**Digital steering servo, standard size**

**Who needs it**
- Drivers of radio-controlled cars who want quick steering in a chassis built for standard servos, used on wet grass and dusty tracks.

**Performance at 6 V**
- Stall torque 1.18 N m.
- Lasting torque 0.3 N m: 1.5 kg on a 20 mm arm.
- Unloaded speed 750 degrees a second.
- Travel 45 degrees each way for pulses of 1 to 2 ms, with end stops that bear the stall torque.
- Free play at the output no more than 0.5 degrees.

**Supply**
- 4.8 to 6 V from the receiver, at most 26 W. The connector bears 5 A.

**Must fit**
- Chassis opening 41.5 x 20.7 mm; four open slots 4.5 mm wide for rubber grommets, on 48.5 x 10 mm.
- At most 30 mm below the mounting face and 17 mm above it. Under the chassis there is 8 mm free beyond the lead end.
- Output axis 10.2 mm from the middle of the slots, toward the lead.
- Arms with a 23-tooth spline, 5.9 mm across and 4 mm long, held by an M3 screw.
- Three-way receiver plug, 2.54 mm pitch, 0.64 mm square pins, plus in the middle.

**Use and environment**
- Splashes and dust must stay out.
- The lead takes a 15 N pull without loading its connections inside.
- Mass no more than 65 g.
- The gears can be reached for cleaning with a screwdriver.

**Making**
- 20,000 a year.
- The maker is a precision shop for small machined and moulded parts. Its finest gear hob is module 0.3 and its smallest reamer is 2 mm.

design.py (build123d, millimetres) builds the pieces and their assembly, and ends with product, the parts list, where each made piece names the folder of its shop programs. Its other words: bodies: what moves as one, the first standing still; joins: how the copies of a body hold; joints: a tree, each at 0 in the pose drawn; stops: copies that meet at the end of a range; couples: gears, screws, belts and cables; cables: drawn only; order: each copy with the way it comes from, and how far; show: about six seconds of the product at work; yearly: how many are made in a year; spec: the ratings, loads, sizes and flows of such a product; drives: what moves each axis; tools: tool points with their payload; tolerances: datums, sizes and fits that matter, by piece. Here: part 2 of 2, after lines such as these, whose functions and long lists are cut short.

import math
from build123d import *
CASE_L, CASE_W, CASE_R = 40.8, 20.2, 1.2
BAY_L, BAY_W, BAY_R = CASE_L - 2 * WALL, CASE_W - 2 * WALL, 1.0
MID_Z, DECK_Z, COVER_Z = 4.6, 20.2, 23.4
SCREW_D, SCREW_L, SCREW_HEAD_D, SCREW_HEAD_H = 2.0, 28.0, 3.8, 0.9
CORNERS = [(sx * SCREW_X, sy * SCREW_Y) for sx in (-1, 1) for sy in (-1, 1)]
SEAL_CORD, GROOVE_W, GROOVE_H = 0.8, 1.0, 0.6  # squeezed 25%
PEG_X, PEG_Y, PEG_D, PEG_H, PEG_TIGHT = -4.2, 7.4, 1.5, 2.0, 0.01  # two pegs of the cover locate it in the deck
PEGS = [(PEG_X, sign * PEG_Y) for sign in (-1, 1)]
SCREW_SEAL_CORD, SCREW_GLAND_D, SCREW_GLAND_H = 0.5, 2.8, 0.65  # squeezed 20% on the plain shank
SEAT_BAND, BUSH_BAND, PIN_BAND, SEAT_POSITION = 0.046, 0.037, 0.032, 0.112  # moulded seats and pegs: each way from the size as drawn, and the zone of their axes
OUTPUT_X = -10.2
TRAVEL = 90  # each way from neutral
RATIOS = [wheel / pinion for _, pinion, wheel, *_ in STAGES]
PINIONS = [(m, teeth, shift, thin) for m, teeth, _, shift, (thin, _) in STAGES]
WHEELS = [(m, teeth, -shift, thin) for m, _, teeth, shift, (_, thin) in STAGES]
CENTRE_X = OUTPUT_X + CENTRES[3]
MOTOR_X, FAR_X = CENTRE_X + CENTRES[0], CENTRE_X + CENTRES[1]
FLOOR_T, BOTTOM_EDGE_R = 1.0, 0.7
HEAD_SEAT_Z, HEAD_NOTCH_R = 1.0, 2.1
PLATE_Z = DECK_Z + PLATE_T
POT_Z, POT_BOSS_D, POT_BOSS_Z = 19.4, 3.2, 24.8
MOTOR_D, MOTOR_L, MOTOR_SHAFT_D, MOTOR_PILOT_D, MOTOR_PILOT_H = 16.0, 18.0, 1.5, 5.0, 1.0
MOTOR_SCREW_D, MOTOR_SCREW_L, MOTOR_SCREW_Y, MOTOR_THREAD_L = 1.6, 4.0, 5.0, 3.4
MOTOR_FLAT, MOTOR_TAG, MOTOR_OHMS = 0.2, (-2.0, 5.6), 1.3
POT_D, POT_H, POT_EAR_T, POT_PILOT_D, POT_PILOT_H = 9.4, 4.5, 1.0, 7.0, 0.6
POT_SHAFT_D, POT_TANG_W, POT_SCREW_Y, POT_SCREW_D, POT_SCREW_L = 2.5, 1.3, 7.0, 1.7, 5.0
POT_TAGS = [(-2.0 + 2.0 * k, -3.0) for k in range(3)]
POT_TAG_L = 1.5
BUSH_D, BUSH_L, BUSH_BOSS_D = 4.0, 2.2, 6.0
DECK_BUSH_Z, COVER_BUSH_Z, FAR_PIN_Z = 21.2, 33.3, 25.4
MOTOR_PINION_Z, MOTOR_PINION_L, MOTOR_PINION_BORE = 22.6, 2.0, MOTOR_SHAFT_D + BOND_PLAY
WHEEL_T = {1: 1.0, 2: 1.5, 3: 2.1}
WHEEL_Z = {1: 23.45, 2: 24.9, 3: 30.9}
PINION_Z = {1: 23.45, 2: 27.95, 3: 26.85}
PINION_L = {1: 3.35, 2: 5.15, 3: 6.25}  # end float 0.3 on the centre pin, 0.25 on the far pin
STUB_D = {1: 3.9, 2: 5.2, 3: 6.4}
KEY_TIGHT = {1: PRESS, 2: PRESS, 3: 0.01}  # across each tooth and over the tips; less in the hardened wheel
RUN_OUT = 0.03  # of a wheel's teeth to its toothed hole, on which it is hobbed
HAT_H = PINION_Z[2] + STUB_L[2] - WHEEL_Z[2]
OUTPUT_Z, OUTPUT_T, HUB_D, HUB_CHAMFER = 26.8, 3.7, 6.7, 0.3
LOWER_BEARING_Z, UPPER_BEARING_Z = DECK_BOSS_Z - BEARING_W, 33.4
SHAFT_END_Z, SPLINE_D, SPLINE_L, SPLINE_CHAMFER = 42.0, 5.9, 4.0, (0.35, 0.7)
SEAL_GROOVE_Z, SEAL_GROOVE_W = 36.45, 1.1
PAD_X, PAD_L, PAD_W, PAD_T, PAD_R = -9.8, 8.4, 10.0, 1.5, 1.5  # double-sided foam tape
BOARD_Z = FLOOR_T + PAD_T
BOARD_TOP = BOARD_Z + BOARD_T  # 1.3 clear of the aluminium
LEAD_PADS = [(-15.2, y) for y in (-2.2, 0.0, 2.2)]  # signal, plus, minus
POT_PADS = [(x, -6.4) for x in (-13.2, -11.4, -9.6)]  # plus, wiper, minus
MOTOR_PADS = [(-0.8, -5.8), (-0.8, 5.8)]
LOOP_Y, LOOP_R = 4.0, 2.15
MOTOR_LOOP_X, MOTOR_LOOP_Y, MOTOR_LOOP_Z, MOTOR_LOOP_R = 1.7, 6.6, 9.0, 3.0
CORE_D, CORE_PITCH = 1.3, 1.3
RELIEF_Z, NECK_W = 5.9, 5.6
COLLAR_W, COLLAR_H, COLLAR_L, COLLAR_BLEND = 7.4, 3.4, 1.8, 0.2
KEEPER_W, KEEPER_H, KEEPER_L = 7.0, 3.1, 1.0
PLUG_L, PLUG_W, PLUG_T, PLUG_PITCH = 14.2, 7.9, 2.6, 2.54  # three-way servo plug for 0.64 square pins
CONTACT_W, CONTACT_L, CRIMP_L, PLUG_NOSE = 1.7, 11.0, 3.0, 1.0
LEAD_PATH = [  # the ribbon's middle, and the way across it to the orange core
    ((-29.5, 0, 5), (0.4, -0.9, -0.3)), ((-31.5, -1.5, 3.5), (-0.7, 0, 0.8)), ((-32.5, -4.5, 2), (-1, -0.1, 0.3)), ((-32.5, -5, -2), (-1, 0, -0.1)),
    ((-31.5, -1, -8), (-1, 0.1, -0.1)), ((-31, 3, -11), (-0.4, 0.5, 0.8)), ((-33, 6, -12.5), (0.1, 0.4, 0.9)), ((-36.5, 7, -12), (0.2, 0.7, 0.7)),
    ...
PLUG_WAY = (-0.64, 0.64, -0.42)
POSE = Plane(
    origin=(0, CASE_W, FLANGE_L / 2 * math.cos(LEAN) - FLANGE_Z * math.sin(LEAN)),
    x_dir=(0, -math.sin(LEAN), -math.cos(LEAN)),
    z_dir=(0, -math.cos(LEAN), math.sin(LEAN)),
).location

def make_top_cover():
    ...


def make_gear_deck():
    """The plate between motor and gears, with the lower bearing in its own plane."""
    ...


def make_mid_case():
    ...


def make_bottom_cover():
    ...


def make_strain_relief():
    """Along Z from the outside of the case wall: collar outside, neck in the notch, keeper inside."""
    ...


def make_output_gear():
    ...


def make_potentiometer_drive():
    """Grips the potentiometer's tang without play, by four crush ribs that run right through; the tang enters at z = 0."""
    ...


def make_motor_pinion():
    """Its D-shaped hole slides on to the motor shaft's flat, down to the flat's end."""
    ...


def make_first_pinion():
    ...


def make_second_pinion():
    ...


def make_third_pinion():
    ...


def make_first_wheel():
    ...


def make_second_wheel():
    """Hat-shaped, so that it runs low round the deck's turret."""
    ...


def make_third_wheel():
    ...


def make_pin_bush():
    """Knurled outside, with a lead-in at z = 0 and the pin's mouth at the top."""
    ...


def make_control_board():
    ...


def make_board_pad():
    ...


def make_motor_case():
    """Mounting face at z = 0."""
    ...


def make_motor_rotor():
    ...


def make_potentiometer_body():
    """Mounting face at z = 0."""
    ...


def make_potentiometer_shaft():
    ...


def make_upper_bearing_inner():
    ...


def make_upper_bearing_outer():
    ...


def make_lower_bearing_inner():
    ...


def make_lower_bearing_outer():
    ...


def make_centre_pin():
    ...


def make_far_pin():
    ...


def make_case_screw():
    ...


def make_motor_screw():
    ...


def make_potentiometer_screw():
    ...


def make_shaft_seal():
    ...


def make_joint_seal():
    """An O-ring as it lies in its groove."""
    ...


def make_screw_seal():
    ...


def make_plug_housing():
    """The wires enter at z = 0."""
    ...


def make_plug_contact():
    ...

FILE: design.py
# Where things stand
def at(x, y, z, turn=0, over=False):
    """A place in the servo's frame, turned about Z; over: upside down."""
    return POSE * Location((x, y, z), turn) * Rot(180 * over, 0, 0)


def point(*p):
    return list((POSE * Location(Vector(*p))).position)


def way(*v):
    return list(Vector(*point(*v)) - POSE.position)


def meshing(turn, teeth, mate, toward):
    """The turn of a gear of mate teeth that lies at the angle toward from one of teeth at turn."""
    return (toward + 180 - 180 / mate - (turn - toward) * teeth / mate) % (360 / mate)


TURN = {4: 0}
for n, toward in ((3, 0), (2, 0), (1, 180), (0, 0)):
    TURN[n] = meshing(TURN[n + 1], WHEELS[n][1], PINIONS[n][1], toward)

PLUG_PLANE = Plane(origin=LEAD_PATH[-1][0], x_dir=Vector(LEAD_PATH[-1][1]).project_to_plane(Plane((0, 0, 0), z_dir=PLUG_WAY)), z_dir=PLUG_WAY)
PLUG = POSE * PLUG_PLANE.location
CONTACT_Z = PLUG_L - PLUG_NOSE - CONTACT_L
RELIEF = POSE * Plane(origin=(-CASE_L / 2, 0, RELIEF_Z), x_dir=(0, 1, 0), z_dir=(-1, 0, 0)).location
SHAFT, BACK = way(0, 0, 1), way(0, 0, -1)


def run(stations):
    return [["frame", point(*p), way(*Vector(d).normalized())] for p, d in stations]


def lead_core(k):
    """Core k of the ribbon (0 signal, 1 plus, 2 minus), from its pad through the strain relief to its contact."""
    side, (pad_x, pad_y) = 1 - k, LEAD_PADS[k]
    y = -side * CORE_PITCH
    mouth = Vector(-CASE_L / 2 - COLLAR_L, y, RELIEF_Z)
    curl = [mouth, *[Vector(p) + Vector(across).normalized() * side * CORE_PITCH for p, across in LEAD_PATH[:-1]], PLUG_PLANE.from_local_coords((side * PLUG_PITCH, 0, 0))]
    return run([((pad_x, pad_y, BOARD_TOP), (-1, (y - pad_y) / 2, 2)), ((-BAY_L / 2 + KEEPER_L, y, RELIEF_Z), (-1, 0, 0)), (mouth, (-1, 0, 0)),
                *[(b, (b - a).normalized() + (c - b).normalized()) for a, b, c in zip(curl, curl[1:], curl[2:])],
                (curl[-1], PLUG_WAY), (PLUG_PLANE.from_local_coords((side * PLUG_PITCH, 0, CONTACT_Z + CRIMP_L)), PLUG_WAY)])


def pot_wire(k):
    """From tag k to its pad, in a loop that lets the bottom cover be lifted off with the board."""
    (x, y), (pad_x, pad_y), high = POT_TAGS[k], POT_PADS[k], POT_Z - POT_H - POT_TAG_L / 2
    x, low = OUTPUT_X + x, high - 2 * LOOP_R
    return run([((x, y, high), (0, 1, 0)), ((x, LOOP_Y, high), (0, 1, 0)), ((x, LOOP_Y + LOOP_R, high - LOOP_R), (0, 0, -1)), ((x, LOOP_Y, low), (0, -1, 0)),
                ((pad_x, pad_y + LOOP_R, low), (0, -1, 0)), ((pad_x, pad_y, low - LOOP_R), (0, 0, -1)), ((pad_x, pad_y, BOARD_TOP), (0, 0, -1))])


def motor_wire(k):
    """From a motor tag past the board's end, and down to its pad in a loop like the potentiometer's."""
    (pad_x, pad_y), low, r = MOTOR_PADS[k], (FLOOR_T + DECK_Z - MOTOR_L) / 2, MOTOR_LOOP_R
    x, y, z = MOTOR_LOOP_X, math.copysign(MOTOR_LOOP_Y, pad_y), MOTOR_LOOP_Z
    return run([((MOTOR_X + MOTOR_TAG[0], math.copysign(MOTOR_TAG[1], y), low), (-1, y / 20, 0)), ((x + r, y, low), (-1, 0, 0)), ((x, y, low + r), (0, 0, 1)), ((x, y, z), (0, 0, 1)),
                ((x - r, y, z + r), (-1, 0, 0)), ((x - 2 * r, y, z), (0, 0, -1)), ((pad_x, pad_y, BOARD_TOP), (1, 0, -1.2))])


if __name__ == "__main__":
    pin_bush, joint_seal, screw_seal, contact = make_pin_bush(), make_joint_seal(), make_screw_seal(), make_plug_contact()
    case_screw, motor_screw, pot_screw = make_case_screw(), make_motor_screw(), make_potentiometer_screw()
    assembly = Compound(children=[
        POSE * make_gear_deck(),  # Gear deck-1
        POSE * make_top_cover(),  # Top cover-1
        POSE * make_mid_case(),  # Mid case-1
        POSE * make_bottom_cover(),  # Bottom cover-1
        *[at(0, 0, z) * joint_seal for z in (MID_Z - GROOVE_H / 2, DECK_Z + GROOVE_H / 2, COVER_Z - GROOVE_H / 2)],  # Joint seal
        *[at(x, y, HEAD_SEAT_Z + SCREW_GLAND_H / 2) * screw_seal for x, y in CORNERS],  # Screw seal
        *[at(x, y, HEAD_SEAT_Z, over=True) * case_screw for x, y in CORNERS],  # Case screw
        at(MOTOR_X, 0, DECK_Z) * make_motor_case(),  # Motor case-1
        at(MOTOR_X, 0, DECK_Z, TURN[0]) * make_motor_rotor(),  # Motor rotor-1
        *[at(MOTOR_X, y, PLATE_Z) * motor_screw for y in (-MOTOR_SCREW_Y, MOTOR_SCREW_Y)],  # Motor screw
        at(MOTOR_X, 0, MOTOR_PINION_Z, TURN[0]) * make_motor_pinion(),  # Motor pinion-1
        *[place * pin_bush for place in (at(CENTRE_X, 0, DECK_BUSH_Z), *[at(x, 0, COVER_BUSH_Z + BUSH_L, over=True) for x in (CENTRE_X, FAR_X)])],  # Pin bush
        at(CENTRE_X, 0, DECK_BUSH_Z) * make_centre_pin(),  # Centre pin-1
        at(FAR_X, 0, FAR_PIN_Z) * make_far_pin(),  # Far pin-1
        at(CENTRE_X, 0, WHEEL_Z[1], TURN[1]) * make_first_wheel(),  # First wheel-1
        at(CENTRE_X, 0, PINION_Z[1], TURN[1]) * make_first_pinion(),  # First pinion-1
        at(FAR_X, 0, WHEEL_Z[2], TURN[2]) * make_second_wheel(),  # Second wheel-1
        at(FAR_X, 0, PINION_Z[2], TURN[2]) * make_second_pinion(),  # Second pinion-1
        at(CENTRE_X, 0, WHEEL_Z[3] + WHEEL_T[3], TURN[3], over=True) * make_third_wheel(),  # Third wheel-1
        at(CENTRE_X, 0, PINION_Z[3] + PINION_L[3], TURN[3], over=True) * make_third_pinion(),  # Third pinion-1
        at(OUTPUT_X, 0, OUTPUT_Z) * make_output_gear(),  # Output gear-1
        at(OUTPUT_X, 0, LOWER_BEARING_Z) * make_potentiometer_drive(),  # Potentiometer drive-1
        at(OUTPUT_X, 0, LOWER_BEARING_Z) * make_lower_bearing_inner(),  # Lower bearing inner-1
        at(OUTPUT_X, 0, LOWER_BEARING_Z) * make_lower_bearing_outer(),  # Lower bearing outer-1
        at(OUTPUT_X, 0, UPPER_BEARING_Z) * make_upper_bearing_inner(),  # Upper bearing inner-1
        at(OUTPUT_X, 0, UPPER_BEARING_Z) * make_upper_bearing_outer(),  # Upper bearing outer-1
        at(OUTPUT_X, 0, SEAL_GROOVE_Z + SEAL_GROOVE_W / 2) * make_shaft_seal(),  # Shaft seal-1
        at(OUTPUT_X, 0, POT_Z) * make_potentiometer_body(),  # Potentiometer body-1
        at(OUTPUT_X, 0, POT_Z) * make_potentiometer_shaft(),  # Potentiometer shaft-1
        *[at(OUTPUT_X, y, POT_Z - POT_EAR_T, over=True) * pot_screw for y in (-POT_SCREW_Y, POT_SCREW_Y)],  # Potentiometer screw
        at(0, 0, BOARD_Z) * make_control_board(),  # Control board-1
        at(PAD_X, 0, FLOOR_T) * make_board_pad(),  # Board pad-1
        RELIEF * make_strain_relief(),  # Strain relief-1
        PLUG * make_plug_housing(),  # Plug housing-1
        *[PLUG * Pos(k * PLUG_PITCH, 0, CONTACT_Z) * contact for k in (1, 0, -1)],  # Plug contact
    ])

MOTOR = "coreless DC motor 16 x 18, 6 V, 23200 rpm, 11.4 mN m and 4.6 A at stall, flatted shaft"
BEARING = "ball bearing MR106, 6 x 10 x 2.5, greased"
CONNECTOR = "servo plug for 6 V supply and signal, 3 way, 2.54 pitch, 5 A peak, with crimp contacts"
POTENTIOMETER = "servo potentiometer 5 kohm, 220 degrees, flatted shaft"
NYLON, STEEL = {"material": "PA6-GF30", "finish": "#1c1c1e plastic"}, {"material": "alloy steel 42CrMo4", "finish": "steel"}
hinge = lambda name, x, z: {"name": name, "type": "hinge", "on": "frame", "moves": name, "at": point(x, 0, z), "axis": SHAFT}
from_above = lambda *copies, travel=20: {"put": list(copies), "from": SHAFT, "travel": travel}
from_below = lambda *copies, travel=20: {"put": list(copies), "from": BACK, "travel": travel}
numbered = lambda name, count: [f"{name}-{k + 1}" for k in range(count)]
moulded = lambda x, y, z, band: {"at": [x, y, z], "size": [-band, band], "position": SEAT_POSITION}

product = {
    "name": "Digital steering servo",
    "yearly": 20000,
    "pieces": {
        "Top cover": {"folder": "top_cover", **NYLON},
        "Gear deck": {"folder": "gear_deck", **NYLON},
        "Bottom cover": {"folder": "bottom_cover", **NYLON},
        "Mid case": {"folder": "mid_case", "material": "aluminium 6063-T6", "finish": "aluminium"},
        "Strain relief": {"folder": "strain_relief", "material": "TPE", "finish": "black rubber"},
        "Output gear": {"folder": "output_gear", "material": "stainless steel 420", "finish": "stainless steel"},
        "First pinion": {"folder": "first_pinion", **STEEL},
        "Second pinion": {"folder": "second_pinion", **STEEL},
        "Third pinion": {"folder": "third_pinion", **STEEL},
        "First wheel": {"folder": "first_wheel", "material": "aluminium 7075-T6", "finish": "aluminium"},
        "Second wheel": {"folder": "second_wheel", "material": "brass C360", "finish": "brass"},
        "Third wheel": {"folder": "third_wheel", **STEEL},
        "Motor pinion": {"folder": "motor_pinion", "material": "brass C360", "finish": "brass"},
        "Pin bush": {"folder": "pin_bush", "material": "brass C360", "finish": "brass"},
        "Potentiometer drive": {"folder": "potentiometer_drive", "material": "acetal (POM)", "finish": "white plastic"},
        "Control board": {"folder": "control_board", "material": "FR4", "finish": "green plastic"},
        "Board pad": {"folder": "board_pad", "material": "foam", "finish": "dark grey plastic"},
        "Motor case": {"bought": MOTOR, "material": "steel", "finish": "zinc steel", "grams": 16.0,
                       "threads": [{"male": False, "d": MOTOR_SCREW_D, "pitch": 0.35, "from": [0, y, 0], "to": [0, y, -MOTOR_THREAD_L]} for y in (-MOTOR_SCREW_Y, MOTOR_SCREW_Y)]},
        "Motor rotor": {"bought": MOTOR, "material": "steel", "finish": "steel", "grams": 0.3},
        "Potentiometer body": {"bought": POTENTIOMETER, "material": "PBT-GF30", "finish": "#20402c plastic", "grams": 0.8},
        "Potentiometer shaft": {"bought": POTENTIOMETER, "material": "brass", "finish": "brass", "grams": 0.3},
        "Upper bearing inner": {"bought": BEARING, "material": "steel", "finish": "steel", "grams": 0.25},
        "Upper bearing outer": {"bought": BEARING, "material": "steel", "finish": "steel", "grams": 0.3},
        "Lower bearing inner": {"bought": BEARING, "material": "steel", "finish": "steel", "grams": 0.25},
        "Lower bearing outer": {"bought": BEARING, "material": "steel", "finish": "steel", "grams": 0.3},
        "Centre pin": {"bought": "needle roller DIN 5402 2 x 13.8, hardened and ground", "material": "bearing steel 100Cr6", "finish": "steel", "grams": 0.34},
        "Far pin": {"bought": "needle roller DIN 5402 2 x 9.8, hardened and ground", "material": "bearing steel 100Cr6", "finish": "steel", "grams": 0.24},
        "Case screw": {"bought": "thread-forming screw 2 x 28, low pan head, cross recess", "material": "steel", "finish": "zinc steel", "grams": 0.65,
                       "threads": [{"male": True, "d": SCREW_D, "pitch": -0.6, "from": [0, 0, 8 - SCREW_L], "to": [0, 0, -SCREW_L]}]},
        "Motor screw": {"bought": "ISO7045 M1.6x4"},  # bought with a locking patch on the thread
        "Potentiometer screw": {"bought": "TAPPING 1.7x5"},
        "Shaft seal": {"bought": "ORING 5x0.8", "material": "rubber NBR"},
        "Joint seal": {"bought": "O-ring 34 x 0.8 NBR", "material": "rubber NBR", "finish": "black rubber", "grams": 0.07},
        "Screw seal": {"bought": "ORING 2x0.5", "material": "rubber NBR"},
        "Plug housing": {"bought": CONNECTOR, "material": "PA6", "finish": "black plastic", "grams": 0.25},
        "Plug contact": {"bought": CONNECTOR, "material": "brass", "finish": "brass", "grams": 0.07},
    },
    "bodies": {
        "frame": ["Gear deck-1"],
        "output": ["Output gear-1", "Upper bearing inner-1", "Lower bearing inner-1", "Shaft seal-1", "Potentiometer drive-1", "Potentiometer shaft-1"],
        "third gear": ["Third wheel-1", "Third pinion-1"],
        "second gear": ["Second wheel-1", "Second pinion-1"],
        "first gear": ["First wheel-1", "First pinion-1"],
        "rotor": ["Motor rotor-1", "Motor pinion-1"],
    },
    "joins": [
        ["First pinion-1", "First wheel-1", "press"],
        ["Second pinion-1", "Second wheel-1", "press"],
        ["Third pinion-1", "Third wheel-1", "press"],
        ["Motor pinion-1", "Motor rotor-1", "glue"],  # retaining compound keeps it on; the flat carries the torque
        ["Upper bearing inner-1", "Output gear-1", "press"],
        ["Lower bearing outer-1", "Gear deck-1", "press"],
        ["Potentiometer drive-1", "Output gear-1", "press"],  # also keyed by its flats, and trapped over the potentiometer
        ["Pin bush-1", "Gear deck-1", "press"],
        ["Centre pin-1", "Pin bush-1", "glue"],  # retaining compound, which sets with the cover on
        ["Far pin-1", "Gear deck-1", "press"],
        ["Pin bush-2", "Top cover-1", "press"],
        ["Pin bush-3", "Top cover-1", "press"],
        ["Board pad-1", "Bottom cover-1", "glue"],  # self-adhesive on both faces
        ["Control board-1", "Board pad-1", "glue"],
    ],
    "joints": [
        {**hinge("output", OUTPUT_X, UPPER_BEARING_Z), "range": [-TRAVEL, TRAVEL]},  # between the stops; pulses of 1 to 2 ms use the middle half, and the controller goes no further than 65 degrees
        hinge("third gear", CENTRE_X, WHEEL_Z[3]),
        hinge("second gear", FAR_X, WHEEL_Z[3]),
        hinge("first gear", CENTRE_X, WHEEL_Z[2]),
        hinge("rotor", MOTOR_X, DECK_Z),
    ],
    "stops": [{"joint": "output", "at": angle, "between": ["Output gear-1", "Top cover-1"]} for angle in (-TRAVEL, TRAVEL)],
    "couples": [
        {"follows": "third gear", "drive": "output", "ratio": -RATIOS[3], "between": ["Third pinion-1", "Output gear-1"]},
        {"follows": "second gear", "drive": "third gear", "ratio": -RATIOS[2], "between": ["Second pinion-1", "Third wheel-1"]},
        {"follows": "first gear", "drive": "second gear", "ratio": -RATIOS[1], "between": ["First pinion-1", "Second wheel-1"]},
        {"follows": "rotor", "drive": "first gear", "ratio": -RATIOS[0], "between": ["Motor pinion-1", "First wheel-1"]},
    ],
    # Stall: 6 V over 1.3 ohm and 0.1 of bridge, shunt and lead is 4.3 A, limited to 4; x 2.47 mN m/A x 184.9 x 0.9 a greased stage gives the 1.18 N m.
    # The hardened flanks of the last two stages then bear 1450 MPa, of some 1800 that they stand.
    # Unloaded: 23200 rpm / 184.9 = 753 degrees a second.
    # The rated torque takes 1 A; switched at 50 kHz between drive and brake that is 1.05 A rms and 1.4 W, which warms the case by about 22 K.
    "drives": [{"joint": "output", "by": ["Motor case-1", "Motor rotor-1"], "rated": 0.3, "peak": 1.18, "speed": 750, "brake": False}],
    "tools": [{"on": "Output gear-1", "at": point(OUTPUT_X, 0, SHAFT_END_Z), "payload_kg": 1.5}],
    # Rail 6 V (4.8 to 6), limited to 4 A at stall and on reversal: from the receiver by the red and brown cores to J1; it feeds the bridge Q1 to Q4, its gate driver U4 and the regulator U2.
    # Rail 3.3 V, 15 mA: from U2 to the controller U1, its oscillator U3, the current amplifier U5 and the potentiometer.
    # Command pulse: orange core to J1, then U1. Motor: bridge to J2, two wires. Potentiometer: three wires from J3, wiper to U1's converter.
    # The shunt R2 reports the motor's current through U5 to U1, which works out the winding's heat from it and cuts a stall back to 1 A within 2 s.
    # There is no holding brake and no stop button: the bridge shorts the motor to stop it, and the receiver's switch cuts the supply.
    # The lead's three cores are one bonded ribbon, crimped in the plug; every other wire end is soldered
    "cables": [
        *[{"d": CORE_D, "finish": colour, "through": lead_core(k)} for k, colour in enumerate(("#f08a28 plastic", "#b4202a plastic", "#3e2c22 plastic"))],
        *[{"d": 0.7, "finish": colour, "through": pot_wire(k)} for k, colour in enumerate(("red plastic", "white plastic", "black plastic"))],
        *[{"d": 1.0, "finish": colour, "through": motor_wire(k)} for k, colour in enumerate(("black plastic", "red plastic"))],
    ],
    "order": [
        {"put": ["Gear deck-1"]},
        from_above("Pin bush-1"),
        from_above("Lower bearing inner-1", "Lower bearing outer-1"),
        from_above("Centre pin-1", "Far pin-1"),
        {"group": "motor", "steps": [{"put": ["Motor case-1", "Motor rotor-1"]}, from_above("Motor pinion-1")]},
        from_below("@motor"),
        from_above(*numbered("Motor screw", 2)),
        # Each gear drops straight on by itself. Pins, bores, end faces, teeth and seals get silicone grease with PTFE, 0.3 g in all.
        {"group": "gear 1", "steps": [{"put": ["First wheel-1"]}, from_above("First pinion-1")]},
        from_above("@gear 1"),
        {"group": "gear 2", "steps": [{"put": ["Second wheel-1"]}, from_above("Second pinion-1")]},
        from_above("@gear 2"),
        {"group": "output shaft", "steps": [{"put": ["Output gear-1"]}, from_below("Potentiometer drive-1")]},
        from_above("@output shaft"),
        {"group": "gear 3", "steps": [{"put": ["Third wheel-1"]}, from_below("Third pinion-1")]},
        from_above("@gear 3"),
        from_above("Upper bearing inner-1", "Upper bearing outer-1"),  # an anvil bears on the shaft's lower end, through the deck
        from_above("Shaft seal-1", "Joint seal-3"),
        {"group": "cover", "steps": [{"put": ["Top cover-1"]}, from_below("Pin bush-2", "Pin bush-3")]},
        from_above("@cover", travel=25),
        # The potentiometer comes wired and at mid travel; its tang enters the drive, which lies in view, with the output at neutral.
        from_below("Potentiometer body-1", "Potentiometer shaft-1"),
        from_below(*numbered("Potentiometer screw", 2)),
        from_below("Joint seal-2", travel=25),
        from_below("Mid case-1", travel=25),
        # Lead and wires are soldered to the board beside the case, and the strain relief rides on the lead into its notch as the base closes
        from_below("Strain relief-1"),
        {"group": "base", "steps": [{"put": ["Bottom cover-1"]}, from_above("Board pad-1", "Joint seal-1"), from_above("Control board-1")]},
        from_below("@base"),
        from_below(*numbered("Screw seal", 4)),
        from_below(*numbered("Case screw", 4), travel=35),
        {"put": ["Plug housing-1", *numbered("Plug contact", 3)], "from": way(*PLUG_WAY), "travel": 20},
    ],
    "show": [
        {"move": {"output": 45}, "seconds": 0.8},
        {"move": {"output": -45}, "seconds": 1.2},
        {"move": {"output": 65}, "seconds": 1.4},
        {"move": {"output": -65}, "seconds": 1.8},
        {"move": {"output": 0}, "seconds": 0.8},
    ],
    "tolerances": {
        "Gear deck": {"features": [moulded(OUTPUT_X, 0, LOWER_BEARING_Z + 1, SEAT_BAND), moulded(CENTRE_X, 0, DECK_BUSH_Z + 1, BUSH_BAND), moulded(FAR_X, 0, FAR_PIN_Z + 1, PIN_BAND),
                                   *[moulded(x, y, COVER_Z - 1, PIN_BAND) for x, y in PEGS]]},
        "Top cover": {"features": [moulded(OUTPUT_X, 0, UPPER_BEARING_Z + 1, SEAT_BAND), *[moulded(x, 0, COVER_BUSH_Z + 1, BUSH_BAND) for x in (CENTRE_X, FAR_X)],
                                   *[{**moulded(x, y, COVER_Z - 1, PIN_BAND), "d": PEG_D + PEG_TIGHT} for x, y in PEGS]]},
        **{f"{name} wheel": {"features": [{"at": [0, 0, z], "d": STUB_D[n] - KEY_TIGHT[n], "position": RUN_OUT}]} for n, name, z in ((1, "First", 0.4), (2, "Second", HAT_H - 1), (3, "Third", 1))},
    },
    "spec": {"grams": 52, "volts": 6, "watts": 26, "loads": [{"joint": "output", "newton_metres": 1.18}]},
}
